We sell buckets, lids and feed to smallholders who keep poultry, pigs and rabbits and buy their grain whole. They ask for an electric grain crusher that stands on the bucket and drops the meal straight into it.

1. Volume is 20,000 a year. Works cost, with motor and cord, should stay under 40 euro.
2. It crushes dry wheat, barley, peas and maize to coarse feed meal. All of it must pass a 6 mm round hole, and whole kernels should be rare.
3. It must handle at least 300 kg of wheat an hour.
4. It holds at least 18 litres of grain (about 14 kg of wheat) and empties without scraping.
5. It stands on our lid, which has a round opening of 240 mm, and covers that opening all round. Nothing may hang more than 60 mm below the lid's top face.
6. Without the cord it stays within 340 x 320 x 660 mm at every setting, for our carton and shelf. Empty mass is 8.5 kg at most, so that one person can lift it onto the bucket.
7. It runs from a 230 V, 50 Hz household socket without earth, through a CEE 7/17 plug, and draws no more than 6 A.
8. The user regulates the grain flow with one hand, from shut to fully open, with 30 N at most. The setting must hold while the machine vibrates.
9. Duty is three fillings in a row, about ten minutes, in dry, dusty barns at 0 to 35 °C.
10. When it is assembled, a 12 mm test finger, 80 mm long, must reach neither live parts nor crushing parts. A jam must break nothing, and the machine must not restart by itself afterwards.
11. The owner can change the wearing parts with ordinary hand tools in ten minutes.

---

Positions are measured from the motor's axis, with x toward the gate's grip. Heights are measured from the deflector's lower edge.

**1. What the brief means in loads**
- 20.8 litres of wheat at 0.78 kg/l weigh 16.2 kg, or 159 N. I design the hopper's support for 200 N.
- 6 A at 230 V allows 1,380 W. I take a 1,200 W motor, which draws 1,200 / 230 = 5.2 A at a power factor of 1, in practice somewhat more, and gives 750 W at the shaft.
- At 12,000 rpm that is 750 / 1,257 = 0.6 N m. For a jam I allow 3 N m from the motor. What the momentum of rotor and knife adds in a sudden stop has yet to be worked out.

**2. A fast knife on the motor's own shaft**
- Rollers need a gearbox, two bearing pairs and a gap adjustment, which the 40 euro aim won't carry. A knife running inside a sieve needs none of these.
- A mains induction motor turns at 3,000 rpm at most. For a tip speed of 110 m/s its knife would have to be 110 / (π x 50) = 0.70 m long, and the lid's opening is 240 mm. A 750 W motor of that type also weighs about 9 kg, more than the whole machine may.
- A series-wound motor of 2.4 kg drives a 175 mm knife directly at π x 0.175 x 200 = 110 m/s. No belt, pulley or second shaft is needed.

**3. Grain has to get past the motor**
- The motor stands above the chamber, out of the meal, so the grain comes down beside it. A feed tube of 40 mm stands at x = 66, 5 mm clear of the stator's flat side.
- The narrowest bore is 30 mm. For wheat it passes about 0.58 x 780 x √9.81 x (0.030 − 0.006)^2.5 = 0.126 kg/s, or 450 kg/h. A 25 mm bore would pass about 250 kg/h, too little.
- A hopper centred over the tube would put its load 66 mm off the motor's axis. I set it 12 mm off and skew its funnel toward the tube.
- The housing stands 32 mm toward the gate. This leaves 39 mm between feed tube and wall, where the nut of the gate's screw stands.

**4. Chamber sized by the lid**
- The deflector is 212 mm across and 47 mm high, which respects both the 240 mm opening and the 60 mm limit. It turns the meal down into the bucket.
- The deflector can slide 120 − 106 = 14 mm in the opening. The base is 274 mm square, so it still covers the opening with 137 − 120 − 14 = 3 mm to spare. A 254 mm base would save 14 % of the plate, but could open a 7 mm sliver.
- The sieve is a hoop of 1 mm sheet, 182 x 33 mm, with 5 mm holes, about 30 % open. The knife's tip runs 2.5 mm from it, and up to 3.5 mm at the lap, which steps outward.
- Twelve 5 mm holes in the floor let the knife draw in air, which carries the meal outward.
- The knife is hardened spring steel, 28 x 2 mm, clamped between two hardened flanges by an M8 lock nut. Shaft flats back up the clamp in a jam.

**5. Holding the sieve without relying on torque**
- Dimples in base and floor centre the hoop with 0.2 mm of play. A notch in its top edge straddles the gate guide, so it can't turn.
- Screws pulling directly on the floor would bend it by as much as the user tightens them. Instead, two leaf-like holders are drawn up 0.5 mm until they are solid on pillars. I estimate 200 N on the hoop and 260 MPa in the holders, which is why they are S355. Both figures must be tested.

**6. A gate that stays where it is put**
- A clamping knob takes a second action. I use a flat slide with constant friction.
- A spring on a shoulder screw presses the gate against the base with about 42 N: rate 80,000 x 1⁴ / (8 x 6.6³ x 3.5) = 9.9 N/mm, times 4.2 mm. Two rubbing faces at a friction of 0.2 to 0.3 give 17 to 25 N.
- The stroke is 32 mm. The ends of the gate's slot stop on the screw's shoulder.
- The gate runs in a channel pressed up in the base, 0.8 mm above the seating face, so the lid can't pinch it.

**7. Thin rolled shells for hopper and housing**
- Moulded plastic would be lighter, but each large shell would need its own large mould. Rolled steel uses the same kind of rolls and seam welder for both, which serves the cost aim.
- The hopper is 0.6 mm sheet, 284 mm across and 286 mm high. With the funnel it holds 20.8 litres.
- Wheat can rest at 22°, so the funnel's shoulder falls 32° on its long side, from the housing's rim outward, and its seat on the rim falls 31°.
- The funnel rests on the housing's rim. A key in the housing fits a gap in the hopper's collar, so the hopper seats one way only. Three tapping screws hold it.
- A foam ring, squeezed from 6 to 4 mm between funnel and feed tube, keeps dust out of the motor's room.

**8. Cooling and current without an earth**
- The motor is double insulated, its wires are sleeved, and a two-pole switch and an 8 A fuse protect the circuit. The motor's thermal cut-out stays open until the machine is switched off or loses its supply.
- Losses are 1,200 − 750 = 450 W. An air flow of 11 l/s warms by 450 / (1.2 x 1,005 x 0.011) = 34 K. The fan draws air from the upper slots through the stator and throws it out of the lower ones.

**Making it at 20,000 a year**
- Base, funnel, floor, gate, guide, holders, lugs, knife and flanges: press tools. Holes stay away from edges and bends, and the funnel opens toward its mouth.
- Housing, hopper shell, deflector, collar and sieve: cut flat and rolled. Slots stay clear of beads and seams.
- Feed tube, spout and foam ring: sawn from stock tube.
- Finish: powder coat after welding; zinc on gate, spring and sieve, which rub or wear.
- Bought: motor, switch, fuse holder, capacitor, cord set, cord bush, pillars and fasteners.

**Order of assembly**
1. Press the studs into the base. Weld on gate nut, guide, deflector and feed tube, then coat.
2. Slide in the gate; fit washer, spring and shoulder screw. Screw on the pillars.
3. Put the felt ring on the shaft, then fit motor and capacitor.
4. Fit switch and fuse holder to the housing, lower it over the motor, do up three nuts from above, and wire.
5. Fit flange, knife, flange and nut.
6. Put in the sieve, then the floor with its holders, and tighten two screws.
7. Connect the cord and snap in its bush.
8. Weld shell, spout and collar to the funnel, coat, and push the foam ring onto the spout. Seat this hopper over its key and drive three screws.

**Check against the brief**

| Need | Verdict |
|---|---|
| 1. Cost | Not costed; all pieces, bought parts and labour must be priced before release. Direct drive, sheet steel and a stock type of motor serve it. |
| 2. Meal | Size met: every outlet hole is 5 mm. Share of whole kernels to be tested; a few drop through the floor's air holes, which must become smaller if whole kernels aren't rare. Peas and maize can bridge in the 30 mm bore, whose flow is calculated for wheat only; if a test shows that they do, it must be widened. |
| 3. 300 kg/h | Feed passes about 450 kg/h by calculation; crushing rate to be tested. |
| 4. Hopper | Volume met, 20.8 l. Emptying missed: a level ring about 4 mm wide round the spout can keep a few kernels, and so can a level ledge 3.5 mm wide at the feed tube's foot. The rest of the funnel falls 31° or more; that it empties is to be tested. |
| 5. Lid | Met: 47 mm deep, and the 274 mm base covers the opening at any position, with 3 mm to spare. |
| 6. Size, mass | Met: 310 x 286 x 615 mm with the gate open; 7.6 kg. |
| 7. Supply | Plug met, CEE 7/17. The motor draws 5.2 A at its rated load if its power factor is 1, and more if that is lower; a gate opened too far can overload it, so the current is to be tested. Above 6 A, the gate's stroke must be shortened or a smaller motor chosen. |
| 8. Flow control | 17 to 25 N calculated; force and holding to be tested. |
| 9. Duty | To be tested for motor temperature, and for dust drawn in through the open slots. |
| 10. Safety | Reach met: slots and holes are 5 mm wide, and the knife lies 184 mm below the funnel's outlet. Restart missed: once tripped, the cut-out prevents one while the mains stays on, but a power cut resets it and the switch stays on; that it trips in a jam, and that nothing breaks, is to be tested. The rocker must give way to a two-pole switch with no-volt release, whose cut-out in the housing has to be worked out. The model still lacks this switch, and the governor and the two sloped rings asked for below, round the spout and in the feed tube's foot; all four hold up its release. |
| 11. Service | Two screws and one nut free floor, sieve and knife; the motor's brushes need hopper and housing off. Times to be tested. |

**Trade-offs I accept**
- The 32° shoulder makes the funnel's draw 70 x tan 32° − 29 = 15 mm deeper than one at 22° would, and the machine as much higher. Barley clears its angle of rest only narrowly at 32°, and more narrowly still on the 31° seat, so emptying stays to be tested.
- The level ring round the spout must give way to a sloped one. Its shape has to be worked out: it lifts the foot of the funnel's cone, which flattens the long side, and the foam ring needs a level face beneath it.
- The feed tube's bore is 37 mm and the base's hole under it 30 mm, which leaves a ledge of (37 − 30) / 2 = 3.5 mm. A sloped ring of 30 mm bore must fill it.
- There is no interlock. With the hopper unscrewed the motor's room is open, so the plug must be out.
- The motor must not idle for more than 10 s, so the user shuts the gate just before the hopper runs empty, then switches off. Users will miss that moment and a series-wound motor races without load, so it needs a speed governor that holds it near 12,000 rpm; its price counts toward the 40 euro. Its place in the housing has to be found, and a test must show that the tripped cut-out still holds itself open with the governor in its circuit.

design.py (build123d, millimetres) builds the pieces and their assembly, and ends with product, the parts list, where each made piece names the folder of its shop programs. Its other words: bodies: what moves as one, the first standing still; joins: how the copies of a body hold; joints: a tree, each at 0 in the pose drawn; after: joints that move first; holds_by: the pair that keeps a setting, or hand, or load; stops: copies that meet at the end of a range; cables: drawn only; order: each copy with the way it comes from, and how far; show: about six seconds of the product at work; along: threaded on before the wire is fixed; in_place: wound, tied or threaded where it sits; carries: the load of its use; yearly: how many are made in a year; spec: the ratings, loads, sizes and flows of such a product; harnesses: wires and cables with their ends, holds and runs, cut to length. Part 1 of 2:

FILE: design.py
"""Bucket-top electric grain crusher: a knife on the motor's shaft runs inside a sieve hoop, under a hopper with a slide gate."""
from math import acos, degrees, radians, tan

from build123d import *
from build123d.topology import SkipClean


# Machine axes: z is the motor's axis and +x points to the gate; angles count from there.
MACHINE = Rot(0, 0, 133)
UP = (Align.CENTER, Align.CENTER, Align.MIN)
DOWN = (Align.CENTER, Align.CENTER, Align.MAX)
FLIP = Rot(180, 0, 0)

# Base and deflector
BUTT = 0.2  # gap at a butt-welded seam
DEFLECTOR_R, DEFLECTOR_H, DEFLECTOR_T = 106, 47, 1.2
NOTCH_W, NOTCH_H, NOTCH_CORNER, HOLDER_ANGLES = 19, 19, 0.6, (140, 320)
BASE_W, BASE_T, BASE_CORNER = 274, 2, 16  # it covers the lid's opening wherever the deflector lets it slide
DECK = DEFLECTOR_H + BASE_T  # top of the base
M4, M4_CLEAR, M4_COARSE, M5, M5_CLEAR = 4, 4.5, 4.8, 5, 5.5  # ISO 273 clearance holes

# Feed and gate
FEED_X, INLET_D = 66, 30
TUBE_D, TUBE_T = 40, 1.5
SPOUT_D, SPOUT_T, SPOUT_H, SPOUT_HOLE = 32, 1, 15, 32.4  # it meets the tube after the collar has found its key
RING_D, RING_WALL, RING_H, RING_FITTED = 45, 7, 6, 4  # free sizes, and its height when squeezed; it hugs the spout
GATE_W, GATE_T, GATE_L, GRIP_H, GATE_CORNER = 52, 1.2, 92, 16, 3
GATE_STROKE, GATE_SLOT = 32, 5.4
GATE_TIP = FEED_X + INLET_D / 2 - GATE_STROKE  # shut
CHANNEL_X, CHANNEL_W, CHANNEL_H = 43, 52.6, 2  # pressed up in the base: the gate runs in it, clear of the bucket's rim
GUIDE_X, GUIDE_L, GUIDE_W, GUIDE_T, GUIDE_CORNER, GUIDE_HOLE = 45, 46, 62, 1.2, 2, 31  # it ends at the sieve, so the base lies flat
GATE_SCREW_AT, GATE_SCREW_HOLE = (96.5, 20.5), 4.1  # between sieve and deflector
GATE_SHOULDER_D, GATE_SHOULDER_L, GATE_THREAD_L, GATE_NECK = 5, 10, 8, 2
GATE_WASHER, LOCK_WASHER = (5.3, 10, 1), (5.1, 9.2, 1.2)  # ISO 7089 M5 and DIN 127 M5
SPRING_D, SPRING_WIRE, SPRING_COILS, SPRING_FREE = 7.6, 1, 3.5, 12  # it presses with 42 N, for a pull of 20 N at the grip
SPRING_FITTED = GATE_SHOULDER_L - GATE_T - GATE_WASHER[2]

# Crushing chamber
SIEVE_R, SIEVE_H, SIEVE_T = 91, 33, 1
SIEVE_HOLE, SIEVE_COLUMNS, SIEVE_ROWS, SIEVE_ROW, SIEVE_FIRST_ROW = 5, 70, 6, 7.2, -1
SIEVE_JOG, JOG_ANGLE, SIEVE_LAP = 2.1, 150, 4  # a short flat leads the strip's end outside its start, where it laps by some degrees and is spot-welded
SIEVE_NOTCH = (66, 1.6)  # the shallow step in every sieve's top edge, which straddles the gate guide
FLOOR_R, FLOOR_T = 93, 1.5
FLOOR_Z = DEFLECTOR_H - SIEVE_H - FLOOR_T
AIR_HOLES, AIR_HOLE, AIR_CIRCLE = 12, 5, 36  # the knife draws its air in here
DIMPLES, DIMPLE_D, DIMPLE_H, DIMPLE_CIRCLE, DIMPLE_OUTSIDE = 6, 5, 2, 85.3, 95.7  # they centre the sieve
ROOF_DIMPLES = ((30, DIMPLE_CIRCLE), (50, DIMPLE_OUTSIDE), (78, DIMPLE_CIRCLE))  # to each side of the gate, for the sieve's top edge
PAD_D, PAD_H, PAD_CIRCLE = 12, 1, 58  # the holders are welded to these pads under the floor, and spring from there
HOLDER_L, HOLDER_W, HOLDER_H, HOLDER_T, HOLDER_CORNER, HOLDER_R = 57, 18, 11, 1.5, 1, 107
HOLDER_Z = FLOOR_Z - PAD_H
PILLAR_L, PILLAR_FLATS, PILLAR_THREAD, PILLAR_CIRCLE = 35, 8, 12, 98  # the holders spring 0.5 until they are solid on it
KNIFE_L, KNIFE_W, KNIFE_T, KNIFE_CORNER, KNIFE_Z = 175, 28, 2, 1, 31
KNIFE_BEVEL, KNIFE_LAND, KNIFE_BORE, KNIFE_FLATS = 30, 0.5, 10, 8.5
FLANGE_D, FLANGE_T = 26, 3

# Motor: size 9535, with a threaded shaft end. Its fan draws air from the upper vents down through the stator, and throws it out of the lower ones.
STATOR_D, STATOR_FLATS, STATOR_BORE, STATOR_H, STATOR_Z, YOKE = 95, 82, 52, 35, 56, 7
MOTOR_L, BRIDGE_W, MOTOR_HOLES, MOTOR_THREAD = 134, 28, (56, 76), 10
FAN_D, FAN_H, FAN_Z, FAN_EYE, SHROUD_Z, SHROUD_T = 80, 18, 14, 56, 33, 2
SHAFT_D, SEAT_L, SEAT_PLAY, SHAFT_THREAD, THREAD_L = 14, 6.5, 0.1, 8, 13  # the flats pass the knife and enter the lower flange
FELT_D, FELT_T, FELT_RECESS = 24, 3, 2.6
TERMINAL_Y, TERMINAL_PITCH = -54, 14
SHOULDER = KNIFE_Z + KNIFE_T + FLANGE_T - DECK  # from the motor's face

# Housing
HOUSING_X, HOUSING_R, HOUSING_H, HOUSING_T = 32, 94, 233, 0.8
HOUSING_SEAM, LAP = 90, 10
BEAD_W, BEAD_H, HOUSING_BEADS = 12, 1.2, (91, 147)
SLOT_L, SLOT_W, SLOT_ROWS, SLOT_PITCH, BANDS = 38, 5, 4, 15, (16, 177)
COLUMNS, COLUMN_STEP = 10, 35
COLUMN_ANGLES = [HOUSING_SEAM + 180 + (k - (COLUMNS - 1) / 2) * COLUMN_STEP for k in range(COLUMNS)]
SWITCH_AT, SWITCH_CUT = (COLUMN_ANGLES[-1], 184), (22, 28.5)  # angle and height on the housing
SLOTS = [(a, z + k * SLOT_PITCH) for z, angles in zip(BANDS, (COLUMN_ANGLES, COLUMN_ANGLES[:-1])) for a in angles for k in range(SLOT_ROWS)]
CHANNEL_NOTCH = (59, 2.5)
BUSH_AT, BUSH_CUT, BUSH_L, CORD_D = (104, 125), (12, 10.8), 32, 6
BUSH_GROOVE, BUSH_TAIL, BUSH_BITE = 1.4, 9, 0.4  # the groove takes the curved, coated wall
FUSE_AT, FUSE_CUT, FUSE_DEPTH, FUSE_TABS, FUSE_TAB = (315, 125), (12.5, 11.5), 24, 7, (4.8, 0.5, 8)
LUG_L, LUG_W, LUG_H, LUG_T, LUG_CORNER = 16, 16, 13, 1.5, 1.5
LUG_HOLE, LUG_SAG = 8.5, 0.34  # hole from its back; the flat back stands off a round wall
HOUSING_LUG_ANGLES = (84, 180, 276)  # a socket reaches their nuts from above
KEY_ANGLE, KEY_Z = 165, 221  # a fourth lug stands in the collar's gap, so the hopper seats one way only
HOUSING_LUG_R = HOUSING_R - HOUSING_T - LUG_SAG
SWITCH_DEPTH, SWITCH_TABS, TAB = 17, (11, 10), (6.3, 0.8, 9)  # IEC 61210 push-on tabs
CAPACITOR_AT, CAPACITOR, CAPACITOR_X, CAPACITOR_EAR = (84, -49), (30, 14, 22), -22, 2
TIE_ANGLE, TIE_Z, BUNDLE_D = 150, 152, 5  # the wires are tied to the feed tube, above the motor

# Hopper
HEIGHT, HOPPER_X, HOPPER_R, HOPPER_H, HOPPER_T = 615, 12, 142, 286, 0.6
HOPPER_SEAM, HOPPER_BEADS, HEM = 0, (22, 150, 275), 4
FUNNEL_T, FUNNEL_RIM, FUNNEL_RISE, FUNNEL_FILLET, FUNNEL_PLAY = 0.8, 11, 44, 4, 0.2  # the shoulder falls 32 degrees on its long side
FUNNEL_DEPTH, FUNNEL_FOOT = 66, 21
FUNNEL_SEAT, SEAT_SLOPE = (89, 95), 31  # the slope runs on over the housing's rim, and leaves no ledge for grain
COLLAR_R, COLLAR_H, COLLAR_T, COLLAR_PILOT = 92.6, 22, 1.5, 3.2  # it takes a whole turn of the ST4.2 tapping screws
COLLAR_GAP = LUG_W + 1.5
HOPPER_SCREW_ANGLES = [a + 7.5 for a in COLUMN_ANGLES[2::3]]  # unevenly spaced; the buyer drives them when fitting the hopper
HOPPER_SCREW_Z = BANDS[1] + (SLOT_ROWS - 1) * SLOT_PITCH
RIM, RIM_R, SEAT_RISE = DECK + HOUSING_H, HOUSING_R - HOUSING_T, tan(radians(SEAT_SLOPE))
FUNNEL_Z = RIM - FUNNEL_DEPTH
COLLAR_Z = RIM - (RIM_R - COLLAR_R + COLLAR_T) * SEAT_RISE - COLLAR_H
COLLAR_PILOT_Z = DECK + HOPPER_SCREW_Z - COLLAR_Z
TUBE_H = FUNNEL_Z - RING_FITTED - DECK - CHANNEL_H

FEET = [Pos(HOUSING_X, 0) * Rot(0, 0, a) * Pos(HOUSING_LUG_R - LUG_HOLE, 0) for a in HOUSING_LUG_ANGLES]
PILLARS = [Rot(0, 0, a) * Pos(PILLAR_CIRCLE, 0) for a in HOLDER_ANGLES]
BASE_DIMPLES = [Rot(0, 0, side * a) * Pos(r, 0) for a, r in ROOF_DIMPLES for side in (-1, 1)]
BASE_HOLES = ((SHAFT_D + 1, [Pos()]), (M5_CLEAR, list(GridLocations(*MOTOR_HOLES, 2, 2))), (INLET_D, [Pos(FEED_X, 0)]),
              (GATE_SCREW_HOLE, [Pos(*GATE_SCREW_AT)]), (M4, [*FEET, Pos(*CAPACITOR_AT)]), (M5, PILLARS))
SIDE_TABS = Pos(TERMINAL_PITCH, TERMINAL_Y, STATOR_Z + STATOR_H / 2) * Rot(0, 90, 0)  # on the motor's terminal block
HOUSING = MACHINE * Pos(HOUSING_X, 0, DECK)
PLUG = Pos(-65, 290, 19.25) * Rot(0, 90, 90)


def on_wall(r, angle, z):
    """A place on a round wall: x along the wall, y up, z outward."""
    return Rot(0, 0, angle) * Plane.YZ.offset(r).location * Pos(0, z)


def sector(r, t, angle, length, z, h):
    """A stretch of round wall, centred on angle and measured along the middle of the sheet."""
    span = degrees(length / (r - t / 2))
    with BuildPart() as piece:
        with BuildSketch(Plane.XZ.rotated((0, 0, angle - span / 2))):
            with Locations((r - t / 2, z + h / 2)):
                Rectangle(t, h)
        revolve(axis=Axis.Z, revolution_arc=span)
    return piece.part


def hoop(r, t, h, seam=180, gap=BUTT):
    """A rolled strip, as a rule with a butt seam opposite the gate."""
    return sector(r, t, seam - 180, radians(360) * (r - t / 2) - gap, 0, h)


def beaded_shell(r, t, h, beads, start=0, span=360):
    with BuildPart() as shell:
        with BuildSketch(Plane.XZ.rotated((0, 0, start))):
            with BuildLine():
                for x in (r, r - t):
                    for low, high in zip((0, *(z + BEAD_W / 2 for z in beads)), (*(z - BEAD_W / 2 for z in beads), h)):
                        Line((x, low), (x, high))
                    for z in beads:
                        ThreePointArc((x, z - BEAD_W / 2), (x + BEAD_H, z), (x, z + BEAD_W / 2))
                for z in (0, h):
                    Line((r, z), (r - t, z))
            make_face()
        revolve(axis=Axis.Z, revolution_arc=span)
    return shell.part


def bent_angle(length, width, height, t, corner):
    """A strip that lies along -x and is bent up at x = 0, with an inside radius of one thickness."""
    with BuildPart() as angle:
        with BuildSketch(Plane.XZ):
            with BuildLine():
                FilletPolyline((-length, t / 2), (-t / 2, t / 2), (-t / 2, height), radius=1.5 * t)
            trace(line_width=t)
        extrude(amount=width / 2, both=True)
        fillet(angle.edges().filter_by(Axis.Z).group_by(Axis.X)[0] + angle.edges().filter_by(Axis.X).group_by(Axis.Z)[-1], corner)
    return angle.part


def double_d(d, flats):
    with BuildSketch() as outline:
        Circle(d / 2)
        Rectangle(d, flats, mode=Mode.INTERSECT)
    return outline.sketch


def dimple(d, h):
    return Solid.make_cone(d / 2 + h, d / 2, h)


def embossed(plate, t, raised, sunk):
    """A plate with forms pressed up and down; each form stands on its underside."""
    with BuildPart() as sheet:
        add([plate, *sunk, *[Pos(0, 0, t) * form for form in raised]])
        add([*raised, *[Pos(0, 0, t) * form for form in sunk]], mode=Mode.SUBTRACT)
    return sheet.part


def base_form(width=BASE_W):
    """The base as pressed, without its holes."""
    with BuildPart() as channel:
        with BuildSketch(), Locations((width / 2, 0)):
            Rectangle(width - 2 * (CHANNEL_X - CHANNEL_H), CHANNEL_W + 2 * CHANNEL_H)
        extrude(amount=CHANNEL_H, taper=45)
        split(bisect_by=Plane.YZ.offset(width / 2), keep=Keep.BOTTOM)  # it runs out at the edge
    with BuildPart() as plate:
        with BuildSketch():
            RectangleRounded(width, width, BASE_CORNER)
        extrude(amount=BASE_T)
    return embossed(plate.part, BASE_T, [channel.part], [place * FLIP * dimple(DIMPLE_D, DIMPLE_H) for place in BASE_DIMPLES])


def make_base():
    with BuildPart() as base:
        add(base_form())
        for d, places in BASE_HOLES:
            with Locations(*places):
                Hole(d / 2)
    return base.part


def make_deflector():
    with BuildPart() as deflector:
        add(hoop(DEFLECTOR_R, DEFLECTOR_T, DEFLECTOR_H))
        for angle in HOLDER_ANGLES:
            add(sector(DEFLECTOR_R, DEFLECTOR_T, angle, NOTCH_W, 0, NOTCH_H), mode=Mode.SUBTRACT)
        fillet(deflector.edges().filter_by(GeomType.LINE).filter_by_position(Axis.Z, NOTCH_H - 1, NOTCH_H + 1), NOTCH_CORNER)
    return deflector.part


def make_gate_guide():
    with BuildPart() as guide:
        with BuildSketch():
            RectangleRounded(GUIDE_L, GUIDE_W, GUIDE_CORNER, align=(Align.MIN, Align.CENTER))
        extrude(amount=GUIDE_T)
        with Locations((FEED_X - GUIDE_X, 0)):
            Hole(GUIDE_HOLE / 2)
    return guide.part


def make_gate():
    with BuildPart() as gate:
        add(bent_angle(GATE_L, GATE_W, GRIP_H, GATE_T, GATE_CORNER))
        with BuildSketch():
            with Locations(Pos(*GATE_SCREW_AT) * Pos(-GATE_STROKE / 2 - GATE_TIP - GATE_L, 0)):
                SlotOverall(GATE_STROKE + GATE_SHOULDER_D, GATE_SLOT)  # its ends stop on the gate screw's shoulder
        extrude(amount=GATE_T, mode=Mode.SUBTRACT)
    return gate.part


def make_gate_spring():
    return make_tube(SPRING_D, SPRING_WIRE, SPRING_FITTED)


def make_lug():
    with BuildPart() as lug:
        add(bent_angle(LUG_L, LUG_W, LUG_H, LUG_T, LUG_CORNER))
        with Locations((-LUG_HOLE, 0)):
            Hole(M4_COARSE / 2)
    return lug.part


def make_tube(d, wall, h):
    with BuildPart() as tube:
        Cylinder(d / 2, h, align=UP)
        Hole(d / 2 - wall)
    return tube.part


def make_feed_tube():
    return make_tube(TUBE_D, TUBE_T, TUBE_H)


def make_spout():
    return make_tube(SPOUT_D, SPOUT_T, SPOUT_H)


def make_felt_ring():
    return make_washer(SHAFT_D, FELT_D, FELT_T)


def make_spout_ring():
    return make_tube(RING_D, RING_WALL, RING_H)


def sieve_holes():
    """Angle and height of each hole. The rows are staggered, and the outer ones scallop the edges."""
    return [((k + (1 - row % 2) / 2) * 360 / SIEVE_COLUMNS - 180, SIEVE_FIRST_ROW + row * SIEVE_ROW)
            for row in range(SIEVE_ROWS) for k in range(SIEVE_COLUMNS)]


def make_sieve():
    (length, depth), per_degree = SIEVE_NOTCH, radians(SIEVE_R - SIEVE_T / 2)
    tail = 180 - JOG_ANGLE + SIEVE_LAP
    with BuildPart() as sieve:
        add(sector(SIEVE_R, SIEVE_T, (JOG_ANGLE - 180) / 2, (JOG_ANGLE + 180) * per_degree, 0, SIEVE_H))
        with Locations(Rot(0, 0, JOG_ANGLE) * Pos(SIEVE_R, 0)):
            Box(SIEVE_T, SIEVE_JOG, SIEVE_H, align=(Align.MAX, Align.MIN, Align.MIN))
        with Locations(Rot(0, 0, JOG_ANGLE) * Pos(0, SIEVE_JOG)):
            add(sector(SIEVE_R, SIEVE_T, tail / 2, tail * per_degree, 0, SIEVE_H))
        add(sector(SIEVE_R, SIEVE_T, 0, length, SIEVE_H - depth, depth), mode=Mode.SUBTRACT)
        with Locations(*[on_wall(SIEVE_R, *hole) for hole in sieve_holes()]):
            Cylinder(SIEVE_HOLE / 2, 4 * SIEVE_T, mode=Mode.SUBTRACT)
    return sieve.part


def make_chamber_floor():
    dimples = [place * dimple(DIMPLE_D, DIMPLE_H) for place in PolarLocations(DIMPLE_CIRCLE, DIMPLES, 180 / DIMPLES)]
    pads = [place * FLIP * dimple(PAD_D, PAD_H) for place in PolarLocations(PAD_CIRCLE, len(HOLDER_ANGLES))]
    with BuildPart() as floor:
        Cylinder(FLOOR_R, FLOOR_T, align=UP)
        with PolarLocations(AIR_CIRCLE, AIR_HOLES):
            Hole(AIR_HOLE / 2)
    return embossed(floor.part, FLOOR_T, dimples, pads)


def make_floor_holder():
    with BuildPart() as holder:
        add(bent_angle(HOLDER_L, HOLDER_W, HOLDER_H, HOLDER_T, HOLDER_CORNER))
        with Locations((PILLAR_CIRCLE - HOLDER_R, 0)):
            Hole(M5_CLEAR / 2)
    return holder.part


def make_knife():
    run = (KNIFE_T - KNIFE_LAND) / tan(radians(KNIFE_BEVEL))
    with BuildPart() as knife:
        with BuildSketch() as outline:
            add(double_d(KNIFE_L, KNIFE_W))  # the ends run concentric with the sieve
            fillet(outline.vertices(), KNIFE_CORNER)
            add(double_d(KNIFE_BORE, KNIFE_FLATS), mode=Mode.SUBTRACT)
        extrude(amount=KNIFE_T)
        with BuildSketch(Plane.YZ):  # both edges are bevelled: a worn knife is turned over
            Polygon((KNIFE_W / 2, KNIFE_LAND), (KNIFE_W / 2, KNIFE_T), (KNIFE_W / 2 - run, KNIFE_T), align=None)
            mirror(about=Plane.YZ)
        extrude(amount=KNIFE_L / 2, both=True, mode=Mode.SUBTRACT)
    return knife.part


def make_knife_flange():
    with BuildPart() as flange:
        with BuildSketch():
            Circle(FLANGE_D / 2)
            add(double_d(KNIFE_BORE, KNIFE_FLATS), mode=Mode.SUBTRACT)
        extrude(amount=FLANGE_T)
    return flange.part


def pierced(shell):
    """The housing's shell, in courses from one row of vents to the next, with its slots and cut-outs."""
    levels = sorted({0, HOUSING_H, BUSH_AT[1], *(z for _, z in SLOTS)})
    with SkipClean(), BuildPart() as housing:
        for low, high in zip(levels, levels[1:]):
            add(shell & Solid.make_cylinder(2 * HOUSING_R, high - low, Plane.XY.offset(low)))
        with BuildSketch(*[on_wall(HOUSING_R, *slot) for slot in SLOTS]):
            SlotOverall(SLOT_L, SLOT_W)
        with BuildSketch(on_wall(HOUSING_R, *SWITCH_AT)):
            Rectangle(*SWITCH_CUT)
        for place, cut in ((BUSH_AT, BUSH_CUT), (FUSE_AT, FUSE_CUT)):
            with BuildSketch(on_wall(HOUSING_R, *place)):
                add(double_d(*cut))
        extrude(amount=-5 * HOUSING_T, mode=Mode.SUBTRACT)
        add(sector(HOUSING_R, HOUSING_T, 0, CHANNEL_NOTCH[0], 0, CHANNEL_NOTCH[1]), mode=Mode.SUBTRACT)
    return housing.part


def make_housing():
    with BuildPart() as shell:
        add(beaded_shell(HOUSING_R, HOUSING_T, HOUSING_H, HOUSING_BEADS, HOUSING_SEAM))
        add(beaded_shell(HOUSING_R + HOUSING_T, HOUSING_T, HOUSING_H, HOUSING_BEADS, HOUSING_SEAM, degrees(LAP / HOUSING_R)))  # lap, outside
    return pierced(shell.part)


def make_hopper_shell():
    inside = HOPPER_R - HOPPER_T
    with BuildPart() as shell:
        add(beaded_shell(HOPPER_R, HOPPER_T, HOPPER_H, HOPPER_BEADS, HOPPER_SEAM))
        add(beaded_shell(inside, HOPPER_T, HOPPER_H - HEM, HOPPER_BEADS, HOPPER_SEAM, degrees(LAP / HOPPER_R)))  # lap, inside
        with Locations((0, 0, HOPPER_H - HEM)):
            add(make_tube(2 * inside, HOPPER_T, HEM))  # the rim is hemmed inward
        fillet(shell.edges().group_by(Axis.Z)[-1], 0.5)
    return shell.part


def funnel_form():
    """The outside of the hopper's floor, solid: two skewed cones with a conical seat between them, and the rim."""
    seat = [(HOUSING_X, FUNNEL_DEPTH + (r - RIM_R) * SEAT_RISE, r) for r in FUNNEL_SEAT]
    with BuildPart() as form:
        for x, z, r in ((FEED_X, 0, FUNNEL_FOOT), *seat, (HOPPER_X, FUNNEL_DEPTH + FUNNEL_RISE, HOPPER_R + FUNNEL_PLAY + FUNNEL_T)):
            with BuildSketch(Plane(origin=(x - HOPPER_X, 0, z))):
                Circle(r)
        loft(ruled=True)
        extrude(form.faces().sort_by(Axis.Z)[-1], FUNNEL_RIM)
        fillet(form.edges().filter_by(lambda edge: edge.is_closed).sort_by(Axis.Z)[:-1], FUNNEL_FILLET)
    return form.part


def make_funnel():
    with BuildPart() as funnel:
        add(funnel_form())
        offset(amount=-FUNNEL_T, openings=funnel.faces().sort_by(Axis.Z)[-1])
        with Locations((FEED_X - HOPPER_X, 0)):
            Hole(SPOUT_HOLE / 2)
    return funnel.part


def make_collar():
    with BuildPart() as collar:
        add(hoop(COLLAR_R, COLLAR_T, COLLAR_H, KEY_ANGLE, COLLAR_GAP))
        with Locations(*[on_wall(COLLAR_R, a, COLLAR_PILOT_Z) for a in HOPPER_SCREW_ANGLES]):
            Cylinder(COLLAR_PILOT / 2, 4 * COLLAR_T, mode=Mode.SUBTRACT)
    return collar.part


# Bought parts

def make_motor_frame():
    feet = list(GridLocations(*MOTOR_HOLES, 2, 2))
    with BuildPart() as frame:
        for wall, mode in ((0, Mode.ADD), (SHROUD_T, Mode.SUBTRACT)):  # the shroud lets the fan draw only through the stator
            with BuildSketch(Plane.XY.offset(SHROUD_Z + wall)):
                add(double_d(STATOR_D - 2 * wall, STATOR_FLATS - 2 * wall), rotation=90)
            extrude(amount=STATOR_Z - SHROUD_Z - wall, mode=mode)
        Cylinder(FAN_EYE / 2, STATOR_Z, align=UP, mode=Mode.SUBTRACT)
        with Locations(*feet):
            Cylinder(M5, STATOR_Z, align=UP)
        with BuildSketch():
            for foot in feet[:2]:
                SlotCenterPoint((0, 0), foot.position, 8)  # arms of the drive-end bracket
        extrude(amount=8)
        with Locations((0, 0, STATOR_Z + STATOR_H)), GridLocations(STATOR_FLATS - YOKE, 0, 2, 1):
            Box(YOKE, BRIDGE_W, MOTOR_L - STATOR_Z - STATOR_H, align=UP)  # legs of the rear bridge
        with Locations((0, 0, MOTOR_L)):
            Box(STATOR_FLATS, BRIDGE_W, 5, align=DOWN)
            Box(16, 86, 5, align=DOWN)
        with Locations((0, 0, 0), (0, 0, MOTOR_L - 5)):
            Cylinder(20, FAN_Z - 1, align=UP)  # bearing seats
        with Locations((0, 0, MOTOR_L - 12)), GridLocations(0, 62, 1, 2):
            Box(11, 24, 14)  # brush holders
        with Locations(*feet):
            Cylinder(M5 / 2, MOTOR_THREAD, align=UP, mode=Mode.SUBTRACT)
        Cylinder(FELT_D / 2, FELT_RECESS, align=UP, mode=Mode.SUBTRACT)
        Cylinder(SHAFT_D / 2 + 0.05, MOTOR_L + 6, align=UP, mode=Mode.SUBTRACT)
    return frame.part


def make_motor_coils():
    with BuildPart() as coils:
        with BuildSketch(Plane.XY.offset(STATOR_Z + STATOR_H / 2)):
            Circle(39)
            Circle(STATOR_BORE / 2 + 2, mode=Mode.SUBTRACT)
            Rectangle(STATOR_D, BRIDGE_W + 2, mode=Mode.SUBTRACT)
        extrude(amount=STATOR_H / 2 + 18, both=True)
        with Locations((0, 0, STATOR_Z)):
            Box(38, STATOR_D, STATOR_H, align=UP, mode=Mode.SUBTRACT)  # the poles go through
    return coils.part


def make_motor_stator():
    with BuildPart() as stator:
        with BuildSketch(Plane.XY.offset(STATOR_Z)):
            add(double_d(STATOR_D, STATOR_FLATS), rotation=90)
            Circle(STATOR_BORE / 2, mode=Mode.SUBTRACT)
            Rectangle(STATOR_FLATS - 2 * YOKE, BRIDGE_W + 2, mode=Mode.SUBTRACT)  # air passes between the coils
        extrude(amount=STATOR_H)
        add(make_motor_coils(), mode=Mode.SUBTRACT)
    return stator.part


def make_motor_terminals():
    with BuildPart() as block:
        with BuildSketch(Plane.XY.offset(STATOR_Z)):
            with Locations((0, TERMINAL_Y + 2)):
                Rectangle(2 * TERMINAL_PITCH, 14)
            Circle(STATOR_D / 2, mode=Mode.SUBTRACT)
        extrude(amount=STATOR_H)
        with Locations(Pos(0, TERMINAL_Y, STATOR_Z + STATOR_H), SIDE_TABS), GridLocations(TERMINAL_PITCH, 0, 2, 1):
            Box(*TAB, align=UP)  # each pole has one tab for the supply and one for the capacitor
    return block.part


def make_motor_rotor():
    with BuildPart() as rotor:
        with Locations((0, 0, SHOULDER)):
            Cylinder(SHAFT_D / 2, MOTOR_L + 5 - SHOULDER, align=UP)
            Cylinder(SHAFT_THREAD / 2, SEAT_L + THREAD_L, align=DOWN)
        with BuildSketch(Plane.XY.offset(SHOULDER)):
            add(double_d(KNIFE_BORE - SEAT_PLAY, KNIFE_FLATS - SEAT_PLAY))  # the flats drive the knife
        extrude(amount=-SEAT_L)
        with Locations((0, 0, STATOR_Z + STATOR_H / 2)):
            Cylinder(STATOR_BORE / 2 - 0.5, STATOR_H)
            Cylinder(22, STATOR_H + 24)  # winding heads
        with Locations((0, 0, MOTOR_L - 14)):
            Cylinder(16, 16)  # commutator
        with Locations((0, 0, FAN_Z)):
            Cylinder(FAN_D / 2, 1.5, align=UP)  # fan, its blades toward the windings
            with PolarLocations(FAN_D / 2 - 10.5, 9):
                Box(20, 1.5, FAN_H, align=UP)
    return rotor.part


def make_switch():
    with BuildPart() as switch:
        Box(25, 31, 2.2, align=UP)
        chamfer(switch.edges().group_by(Axis.Z)[-1], 0.5)
        Box(SWITCH_CUT[0] - 0.3, SWITCH_CUT[1] - 0.3, SWITCH_DEPTH, align=DOWN)
        with BuildSketch(Plane.YZ):  # snap wedges
            end = SWITCH_CUT[1] / 2
            Polygon((end - 0.2, -1), (end - 0.2, -11), (end + 0.6, -3), (end + 0.1, -1), align=None)
            mirror(about=Plane.YZ)
        extrude(amount=5, both=True)
        Box(SWITCH_CUT[0] - 1.7, SWITCH_CUT[1] - 2.3, 11, mode=Mode.SUBTRACT)  # well for the rocker
        with Locations((0, 0, 1.1)):
            Cylinder(0.65, SWITCH_CUT[0] - 0.8, rotation=(0, 90, 0), mode=Mode.SUBTRACT)
        with Locations((0, -SWITCH_TABS[1] / 2, -SWITCH_DEPTH)), GridLocations(*SWITCH_TABS, 2, 2):
            Box(*TAB, align=DOWN)
    return switch.part


def make_rocker():
    with BuildPart() as rocker:
        with BuildSketch(Plane.YZ):
            Circle(12.9)
            Polygon((0, 2.5), (-13, 4.5), (-13, -2), (13, -2), (13, 4.5), align=None, mode=Mode.INTERSECT)
        extrude(amount=SWITCH_CUT[0] / 2 - 1, both=True)
        Cylinder(0.6, SWITCH_CUT[0] - 0.9, rotation=(0, 90, 0))
    return rocker.part


def make_cord_bush():
    with BuildPart() as bush:
        with BuildSketch(Plane.XZ):
            Polygon((0, -BUSH_TAIL), (5, -BUSH_TAIL), (6.5, -BUSH_GROOVE), (5.9, -BUSH_GROOVE), (5.9, 0), (0, 0), align=None)  # the barb snaps behind the wall
        revolve(axis=Axis.Z)
        Box(20, BUSH_CUT[1] - 0.2, 20, mode=Mode.INTERSECT)
        Cylinder(10.5, 5, align=UP)
        fillet(bush.edges().group_by(Axis.Z)[-1], 3)
        Cone(5.5, 4.5, BUSH_L, align=UP)
        for k in range(4):  # ribs of the bend guard
            with Locations((0, 0, BUSH_L - 7 * k)):
                Cylinder(5.5 + 0.3 * k, 4.5, align=DOWN)
        Hole(CORD_D / 2)
        with Locations((0, 0, 1 - BUSH_TAIL), (0, 0, -BUSH_TAIL / 2), (0, 0, -1)):
            add(make_tube(CORD_D, BUSH_BITE, 1))  # ridges bite into the cord's sheath
        Box(20, 0.3, BUSH_TAIL, align=DOWN, mode=Mode.SUBTRACT)  # two jaws, which the hole's flats press shut
    return bush.part


def make_fuse_holder():
    with BuildPart() as holder:
        Cylinder(7.5, 2, align=UP)
        Cylinder(6, 6, align=UP)  # the cap carries the fuse
        with Locations((0, 0, 6)):
            Box(9, 1.2, 3, mode=Mode.SUBTRACT)
        extrude(double_d(12, FUSE_CUT[1] - 0.3), -FUSE_DEPTH)
        with Locations((0, 0, -FUSE_DEPTH)), GridLocations(FUSE_TABS, 0, 2, 1):
            Box(*FUSE_TAB, align=DOWN)
    return holder.part


def make_fuse_nut():
    with BuildPart() as nut:
        with BuildSketch():
            RegularPolygon(7.5, 6, major_radius=False, rotation=30)
        extrude(amount=-4)
        Hole(6)
    return nut.part


def make_capacitor():
    with BuildPart() as capacitor:
        with Locations((CAPACITOR_X, 0)):
            Box(*CAPACITOR, align=UP)
        with Locations((-2, 0)):
            Box(14, 10, CAPACITOR_EAR, align=UP)
        Hole(M4_CLEAR / 2)
    return capacitor.part


def make_cable_tie():
    with BuildPart() as tie:
        for grow, mode in ((1.1, Mode.ADD), (0, Mode.SUBTRACT)):
            big, small, apart = TUBE_D / 2 + grow, BUNDLE_D / 2 + grow, (TUBE_D + BUNDLE_D) / 2
            touch = [Vector(1, 0).rotate(Axis.Z, side * degrees(acos((big - small) / apart))) for side in (-1, 1)]
            with BuildSketch():
                Circle(big)
                with Locations((apart, 0)):
                    Circle(small)
                Polygon(touch[0] * big, *[Vector(apart, 0) + t * small for t in touch], touch[1] * big, align=None)
            extrude(amount=1.8, both=True, mode=mode)
        with Locations((-TUBE_D / 2 - 3, 0)):
            Box(5, 6, 6)  # ratchet head
    return tie.part


def make_plug():
    with BuildPart() as plug:  # CEE 7/17
        with BuildSketch():
            Circle(18.4)
            with GridLocations(36.8, 0, 2, 1):
                Rectangle(5, 5.4, mode=Mode.SUBTRACT)  # for the socket's guide ribs
            with GridLocations(0, 34, 1, 2):
                Rectangle(7.5, 20, mode=Mode.SUBTRACT)  # for its earth clips
        extrude(amount=17.5)
        with Locations((0, 0, 17.5)):
            Cylinder(19.25, 4, align=UP)
        with BuildSketch(Plane.XY.offset(21.5)):
            Circle(19.25)
        with BuildSketch(Plane.XY.offset(38)):
            Ellipse(11, 7.5)
        loft()
        with Locations((0, 0, 38)):
            Cone(6.5, 4.5, 24, align=UP)
    return plug.part


def make_plug_pin():
    with BuildPart() as pin:  # CEE 7/17
        Cylinder(2.4, 19, align=DOWN)
        fillet(pin.edges().group_by(Axis.Z)[0], 1.7)
    return pin.part


def make_screw(d, length, head, high, point=0.5):
    """A pan head screw with a cross recess."""
    with BuildPart() as screw:
        Cylinder(head / 2, high, align=UP)
        fillet(screw.edges().group_by(Axis.Z)[-1], high / 2)
        Cylinder(d / 2, length, align=DOWN)
        chamfer(screw.edges().group_by(Axis.Z)[0], point)
        with Locations(Pos(0, 0, high), Pos(0, 0, high) * Rot(0, 0, 90)):
            Box(d, d / 4, high, mode=Mode.SUBTRACT)
    return screw.part


def make_stud(d, length):
    with BuildPart() as stud:
        Cylinder(d / 2, length, align=UP)  # self-clinching: its head sinks flush into the base
        chamfer(stud.edges().group_by(Axis.Z)[-1], 0.5)
    return stud.part


def make_gate_screw():
    with BuildPart() as screw:
        Cylinder(GATE_SHOULDER_D / 2, GATE_SHOULDER_L, align=UP)
        Cylinder(1.5, GATE_NECK, align=DOWN)
        with Locations((0, 0, -GATE_NECK)):
            Cylinder(M4 / 2, GATE_THREAD_L - GATE_NECK, align=DOWN)
        with Locations((0, 0, GATE_SHOULDER_L)):
            Cylinder(4.5, 4, align=UP)
        with BuildSketch(screw.faces().sort_by(Axis.Z)[-1]):
            RegularPolygon(1.25, 6, major_radius=False)
        extrude(amount=-2, mode=Mode.SUBTRACT)
    return screw.part


def make_gate_nut():
    with BuildPart() as nut:  # DIN 928 M4
        Box(7, 7, 3.5, align=UP)
        Hole(M4 / 2)
    return nut.part


def make_pillar():
    with BuildPart() as pillar:
        with BuildSketch():
            RegularPolygon(PILLAR_FLATS / 2, 6, major_radius=False, rotation=30)
        extrude(amount=PILLAR_L)
        with Locations((0, 0, 0), (0, 0, PILLAR_L - PILLAR_THREAD)):
            Cylinder(M5 / 2, PILLAR_THREAD, align=UP, mode=Mode.SUBTRACT)
    return pillar.part


def make_nut(d, flats, hexagon, high):
    with BuildPart() as nut:
        with BuildSketch():
            RegularPolygon(flats / 2, 6, major_radius=False)
        extrude(amount=hexagon)
        Cylinder(flats / 2 - 0.4, high, align=UP)
        Hole(d / 2)
    return nut.part


def make_washer(bore, d, t):
    return make_tube(d, (d - bore) / 2, t)

SWITCH, BUSH, FUSE = (HOUSING * on_wall(HOUSING_R, *place) for place in (SWITCH_AT, BUSH_AT, FUSE_AT))
MOTOR = MACHINE * Pos(0, 0, DECK)
TIE = MOTOR * Pos(FEED_X, 0, TIE_Z) * Rot(0, 0, TIE_ANGLE)
GATE_Z = DEFLECTOR_H + CHANNEL_H - GATE_T

if __name__ == "__main__":
    lug, holder, flange, pillar, pin = make_lug(), make_floor_holder(), make_knife_flange(), make_pillar(), make_plug_pin()
    m4_stud, m5_stud, m5x12, tapping = make_stud(M4, 12), make_stud(M5, 12), make_screw(M5, 12, 9.5, 3.7), make_screw(4.2, 9.5, 8, 3.5, 1.7)
    lock_nut, lock_washer = make_nut(M4, 7, 3.2, 5), make_washer(*LOCK_WASHER)
    roof = MACHINE * Pos(0, 0, DEFLECTOR_H)
    holders = [MACHINE * Rot(0, 0, a) for a in HOLDER_ANGLES]
    lugs = [*[MOTOR * place * Pos(LUG_HOLE, 0) for place in FEET], HOUSING * Rot(0, 0, KEY_ANGLE) * Pos(HOUSING_LUG_R, 0, KEY_Z) * FLIP]
    under_holders = [MACHINE * place * Pos(0, 0, HOLDER_Z - HOLDER_T) * FLIP for place in PILLARS]
    under_motor = [roof * place * FLIP for place in GridLocations(*MOTOR_HOLES, 2, 2)]
    under_gate = MACHINE * Pos(*GATE_SCREW_AT, GATE_Z) * FLIP
    under_knife = MACHINE * Pos(0, 0, KNIFE_Z) * FLIP
    assembly = Compound(children=[
        roof * make_base(),  # Base-1
        MACHINE * make_deflector(),  # Deflector-1
        roof * Pos(GUIDE_X, 0, -GUIDE_T) * make_gate_guide(),  # Gate guide-1
        MOTOR * Pos(FEED_X, 0, CHANNEL_H) * make_feed_tube(),  # Feed tube-1
        *[MOTOR * place * FLIP * m5_stud for place in PILLARS],  # Pillar stud
        *[roof * place * m4_stud for place in FEET],  # Housing screw
        MACHINE * Pos(GATE_TIP + GATE_L, 0, GATE_Z) * make_gate(),  # Gate-1
        under_gate * make_washer(*GATE_WASHER),  # Gate washer-1
        under_gate * Pos(0, 0, GATE_WASHER[2]) * make_gate_spring(),  # Gate spring-1
        under_gate * Pos(0, 0, -GATE_T) * make_gate_screw(),  # Gate screw-1
        MOTOR * Pos(*GATE_SCREW_AT, CHANNEL_H) * make_gate_nut(),  # Gate nut-1
        MOTOR * make_motor_frame(),  # Motor frame-1
        MOTOR * make_motor_stator(),  # Motor stator-1
        MOTOR * make_motor_coils(),  # Motor coils-1
        MOTOR * make_motor_terminals(),  # Motor terminals-1
        MOTOR * make_motor_rotor(),  # Motor rotor-1
        MOTOR * make_felt_ring(),  # Felt ring-1
        *[place * lock_washer for place in under_motor + under_holders],  # Lock washer
        *[place * Pos(0, 0, LOCK_WASHER[2]) * m5x12 for place in under_motor],  # Motor screw
        MACHINE * Pos(0, 0, KNIFE_Z + KNIFE_T) * flange,  # Knife flange-1
        MACHINE * Pos(0, 0, KNIFE_Z) * make_knife(),  # Knife-1
        under_knife * flange,  # Knife flange-2
        under_knife * Pos(0, 0, FLANGE_T) * make_nut(SHAFT_THREAD, 13, 6.8, 9.2),  # Knife nut-1
        *[roof * place * FLIP * pillar for place in PILLARS],  # Pillar
        MACHINE * Pos(0, 0, FLOOR_Z + FLOOR_T) * make_sieve(),  # Sieve-1
        holders[0] * Pos(0, 0, FLOOR_Z) * make_chamber_floor(),  # Chamber floor-1
        *[place * Pos(HOLDER_R, 0, HOLDER_Z) * FLIP * holder for place in holders],  # Floor holder
        *[place * Pos(0, 0, LOCK_WASHER[2]) * m5x12 for place in under_holders],  # Sieve screw
        HOUSING * make_housing(),  # Housing-1
        *[place * lug for place in lugs],  # Lug
        *[MOTOR * place * Pos(0, 0, LUG_T) * lock_nut for place in FEET],  # Housing nut
        SWITCH * make_switch(),  # Switch-1
        SWITCH * Pos(0, 0, 1.1) * Rot(8, 0, 0) * make_rocker(),  # Rocker-1
        BUSH * make_cord_bush(),  # Cord bush-1
        FUSE * make_fuse_holder(),  # Fuse holder-1
        FUSE * Pos(0, 0, -HOUSING_T - 0.3) * make_fuse_nut(),  # Fuse nut-1
        MOTOR * Pos(*CAPACITOR_AT) * make_capacitor(),  # Capacitor-1
        roof * Pos(*CAPACITOR_AT) * m4_stud,  # Capacitor screw-1
        MOTOR * Pos(*CAPACITOR_AT, CAPACITOR_EAR) * lock_nut,  # Capacitor nut-1
        TIE * make_cable_tie(),  # Cable tie-1
        MACHINE * Pos(HOPPER_X, 0, HEIGHT - HOPPER_H) * make_hopper_shell(),  # Hopper shell-1
        MACHINE * Pos(HOPPER_X, 0, FUNNEL_Z) * make_funnel(),  # Funnel-1
        MACHINE * Pos(HOUSING_X, 0, COLLAR_Z) * make_collar(),  # Collar-1
        MACHINE * Pos(FEED_X, 0, FUNNEL_Z + FUNNEL_T - SPOUT_H) * make_spout(),  # Spout-1
        MACHINE * Pos(FEED_X, 0, FUNNEL_Z - RING_H) * make_spout_ring(),  # Spout ring-1
        *[HOUSING * on_wall(HOUSING_R, a, HOPPER_SCREW_Z) * tapping for a in HOPPER_SCREW_ANGLES],  # Hopper screw
        PLUG * make_plug(),  # Plug-1
        *[PLUG * place * pin for place in GridLocations(19, 0, 2, 1)],  # Plug pin
    ])


def at(frame, x=0, y=0, z=0):
    return list((frame * Pos(x, y, z)).position)


def way(frame, x=0, y=0, z=0):
    return list((frame * Pos(x, y, z)).position - frame.position)


def copies(name, last, first=1):
    return [f"{name}-{k}" for k in range(first, last + 1)]


def put(names, side, travel):
    return {"put": names, "from": side, "travel": travel}


def made(name, finish, material="steel DC01"):
    return {name: {"folder": name.lower().replace(" ", "_"), "material": material, "finish": finish}}


def thread(male, d, pitch, x, y, z0, z1):
    return {"male": male, "d": d, "pitch": pitch, "from": [x, y, z0], "to": [x, y, z1]}


def tabs(copy, place, pitch, tab=TAB):
    """Two sleeved push-on receptacles, side by side along the place's x; their wires leave along its z."""
    return {"on": copy, "by": f"spade {tab[0]}", "at": at(place, z=tab[2] / 2), "out": way(place, z=1), "row": way(place, x=1), "pitch": pitch}


LIVE, NEUTRAL, AMPS = "0.75 mm2 brown", "0.75 mm2 blue", 5.2
CORD_WAY = [[85, 235, 6], [20, 165, 4], [-110, 130, 4], [-190, 20, 10], [-195, -70, 70], [-150, -110, 142]]  # from the plug to the bush
BLUE, RED, ABOVE, BELOW = "#0b57a4 paint", "#b5121b paint", [0, 0, 1], [0, 0, -1]
UPRIGHT_STUDS = [*copies("Housing screw", 3), "Capacitor screw-1"]
MOTOR_UNIT = ("universal motor 230 V, 1200 W, 12000 rpm, double insulated (class II), with self-holding thermal cut-out, 95 x 35 stator, "
              "sealed ball bearings, shrouded fan at the drive end, shaft 14 with flats and M8 end")
SWITCH_UNIT = "rocker switch 31 x 25, cut-out 28.5 x 22, 2-pole, 16 A, 250 V"
FUSE_UNIT = "panel fuse holder 5 x 20, hole 12.5, with fuse T 8 A 250 V"
CORD_SET = "European mains plug CEE 7/17, 10 A, 1 m cord 2 x 0.75 mm2"

product = {
    "name": "Electric grain crusher",
    "yearly": 20000,
    "pieces": {
        **made("Base", BLUE), **made("Deflector", BLUE), **made("Gate guide", BLUE), **made("Feed tube", BLUE, "mild steel S235"),
        **made("Lug", BLUE), **made("Knife", "blackened steel", "spring steel"), **made("Knife flange", "blackened steel", "steel C45"),
        **made("Gate", "zinc steel", "structural steel S355"), **made("Floor holder", RED, "structural steel S355"),
        **made("Sieve", "zinc steel"), **made("Chamber floor", RED), **made("Gate spring", "zinc steel", "spring steel"), **made("Felt ring", "grey felt", "felt"),
        **made("Housing", BLUE), **made("Hopper shell", BLUE), **made("Funnel", BLUE), **made("Collar", BLUE),
        **made("Spout", BLUE, "mild steel S235"), **made("Spout ring", "grey foam", "foam"),
        "Motor frame": {"bought": MOTOR_UNIT, "material": "aluminium", "finish": "aluminium", "grams": 230,
                        "threads": [thread(False, M5, 0.8, p.position.X, p.position.Y, 0, MOTOR_THREAD) for p in GridLocations(*MOTOR_HOLES, 2, 2)]},
        "Motor stator": {"bought": MOTOR_UNIT, "material": "silicon steel", "finish": "grey steel", "grams": 805},
        "Motor coils": {"bought": MOTOR_UNIT, "material": "copper", "finish": "copper", "grams": 340},
        "Motor terminals": {"bought": MOTOR_UNIT, "material": "pa66", "finish": "black plastic", "grams": 12},
        "Motor rotor": {"bought": MOTOR_UNIT, "material": "steel", "finish": "steel", "grams": 975,
                        "threads": [thread(True, SHAFT_THREAD, 1.25, 0, 0, SHOULDER - SEAT_L, SHOULDER - SEAT_L - THREAD_L)]},
        "Switch": {"bought": SWITCH_UNIT, "material": "pa66", "finish": "black plastic", "grams": 11},
        "Rocker": {"bought": SWITCH_UNIT, "material": "pc", "finish": "red plastic", "grams": 4},
        "Cord bush": {"bought": "strain relief bushing with two jaws and bend guard, hole 12 x 10.8, round cord 6", "material": "pa6", "finish": "black plastic", "grams": 4},
        "Fuse holder": {"bought": FUSE_UNIT, "material": "pa66", "finish": "black plastic", "grams": 7, "threads": [thread(True, 12, 1, 0, 0, 0, -10)]},
        "Fuse nut": {"bought": "nylon panel nut M12 x 1", "material": "pa66", "finish": "black plastic", "grams": 1, "threads": [thread(False, 12, 1, 0, 0, 0, -4)]},
        "Capacitor": {"bought": "suppression capacitor X2 0.47 uF 275 V, with ear and leads", "material": "pbt", "finish": "grey plastic", "grams": 14},
        "Cable tie": {"bought": "heat-stabilised nylon cable tie, 3.6 wide, 200 long", "material": "pa66", "finish": "black plastic", "grams": 1},
        "Lock washer": {"bought": "spring lock washer DIN 127 B, M5", "material": "spring steel", "finish": "zinc steel", "grams": 0.4},
        "Plug": {"bought": CORD_SET, "material": "pvc", "finish": "black plastic", "grams": 31},
        "Plug pin": {"bought": CORD_SET, "material": "brass, nickel plated", "finish": "nickel", "grams": 3},
        "Motor screw": {"bought": "ISO7045 M5x12"}, "Housing screw": {"bought": "STUD M4x12"}, "Housing nut": {"bought": "ISO10511 M4"},
        "Pillar": {"bought": "hexagon standoff M5 x 35, female-female, 8 across flats, steel", "material": "steel", "finish": "blackened steel", "grams": 12,
                   "threads": [thread(False, M5, 0.8, 0, 0, 0, PILLAR_THREAD), thread(False, M5, 0.8, 0, 0, PILLAR_L, PILLAR_L - PILLAR_THREAD)]},
        "Pillar stud": {"bought": "STUD M5x12", "finish": BLUE}, "Sieve screw": {"bought": "ISO7045 M5x12"},
        "Gate screw": {"bought": "shoulder screw 5 x 10, M4, 12.9", "material": "alloy steel 12.9", "finish": "blackened steel", "grams": 4,
                       "threads": [thread(True, M4, 0.7, 0, 0, -GATE_NECK, -GATE_THREAD_L)]},
        "Gate nut": {"bought": "square weld nut DIN 928, M4", "material": "steel", "finish": BLUE, "grams": 1, "threads": [thread(False, M4, 0.7, 0, 0, 0, 3.5)]},
        "Gate washer": {"bought": "ISO7089 M5"}, "Knife nut": {"bought": "ISO7040 M8"},
        "Hopper screw": {"bought": "TAPPING 4.2x9.5", "finish": "blackened steel"}, "Capacitor screw": {"bought": "STUD M4x12"}, "Capacitor nut": {"bought": "ISO10511 M4"},
    },
    "bodies": {"frame": ["Base-1"], "rotor": ["Motor rotor-1", *copies("Knife flange", 2), "Knife-1", "Knife nut-1"], "gate": ["Gate-1"], "rocker": ["Rocker-1"]},
    "joins": [
        # Spot and projection welds
        ["Gate nut-1", "Base-1", "weld"], ["Hopper shell-1", "Funnel-1", "weld"],
        *[[name, "Housing-1", "weld"] for name in copies("Lug", 4)],
        *[[name, "Chamber floor-1", "weld"] for name in copies("Floor holder", 2)],
        # TIG: stitches on the hoops and the guide, closed seams round the tubes
        ["Deflector-1", "Base-1", "weld"], ["Gate guide-1", "Base-1", "weld"], ["Feed tube-1", "Base-1", "weld"],
        ["Collar-1", "Funnel-1", "weld"], ["Spout-1", "Funnel-1", "weld"],
        # Cold joins: the studs are clinched, the foam ring is stretched on
        *[[name, "Base-1", "press"] for name in UPRIGHT_STUDS + copies("Pillar stud", 2)],
        ["Switch-1", "Housing-1", "snap"], ["Cord bush-1", "Housing-1", "snap"], ["Spout ring-1", "Spout-1", "press"], ["Cable tie-1", "Feed tube-1", "tie"],
    ],
    "joints": [
        {"name": "knife", "type": "hinge", "on": "frame", "moves": "rotor", "at": at(MOTOR), "axis": ABOVE},
        {"name": "gate", "type": "slide", "on": "frame", "moves": "gate", "at": at(MACHINE, FEED_X, 0, GATE_Z), "axis": way(MACHINE, x=1),
         "range": [0, GATE_STROKE], "holds_by": ["Gate washer-1", "Gate-1"]},  # pressed by the gate spring
        {"name": "switch", "type": "hinge", "on": "frame", "moves": "rocker", "at": at(SWITCH, z=1.1), "axis": way(SWITCH, x=-1),
         "range": [0, 16], "holds_by": ["Switch-1", "Rocker-1"]},
    ],
    "stops": [{"joint": "gate", "at": end, "between": ["Gate-1", "Gate screw-1"]} for end in (0, GATE_STROKE)],
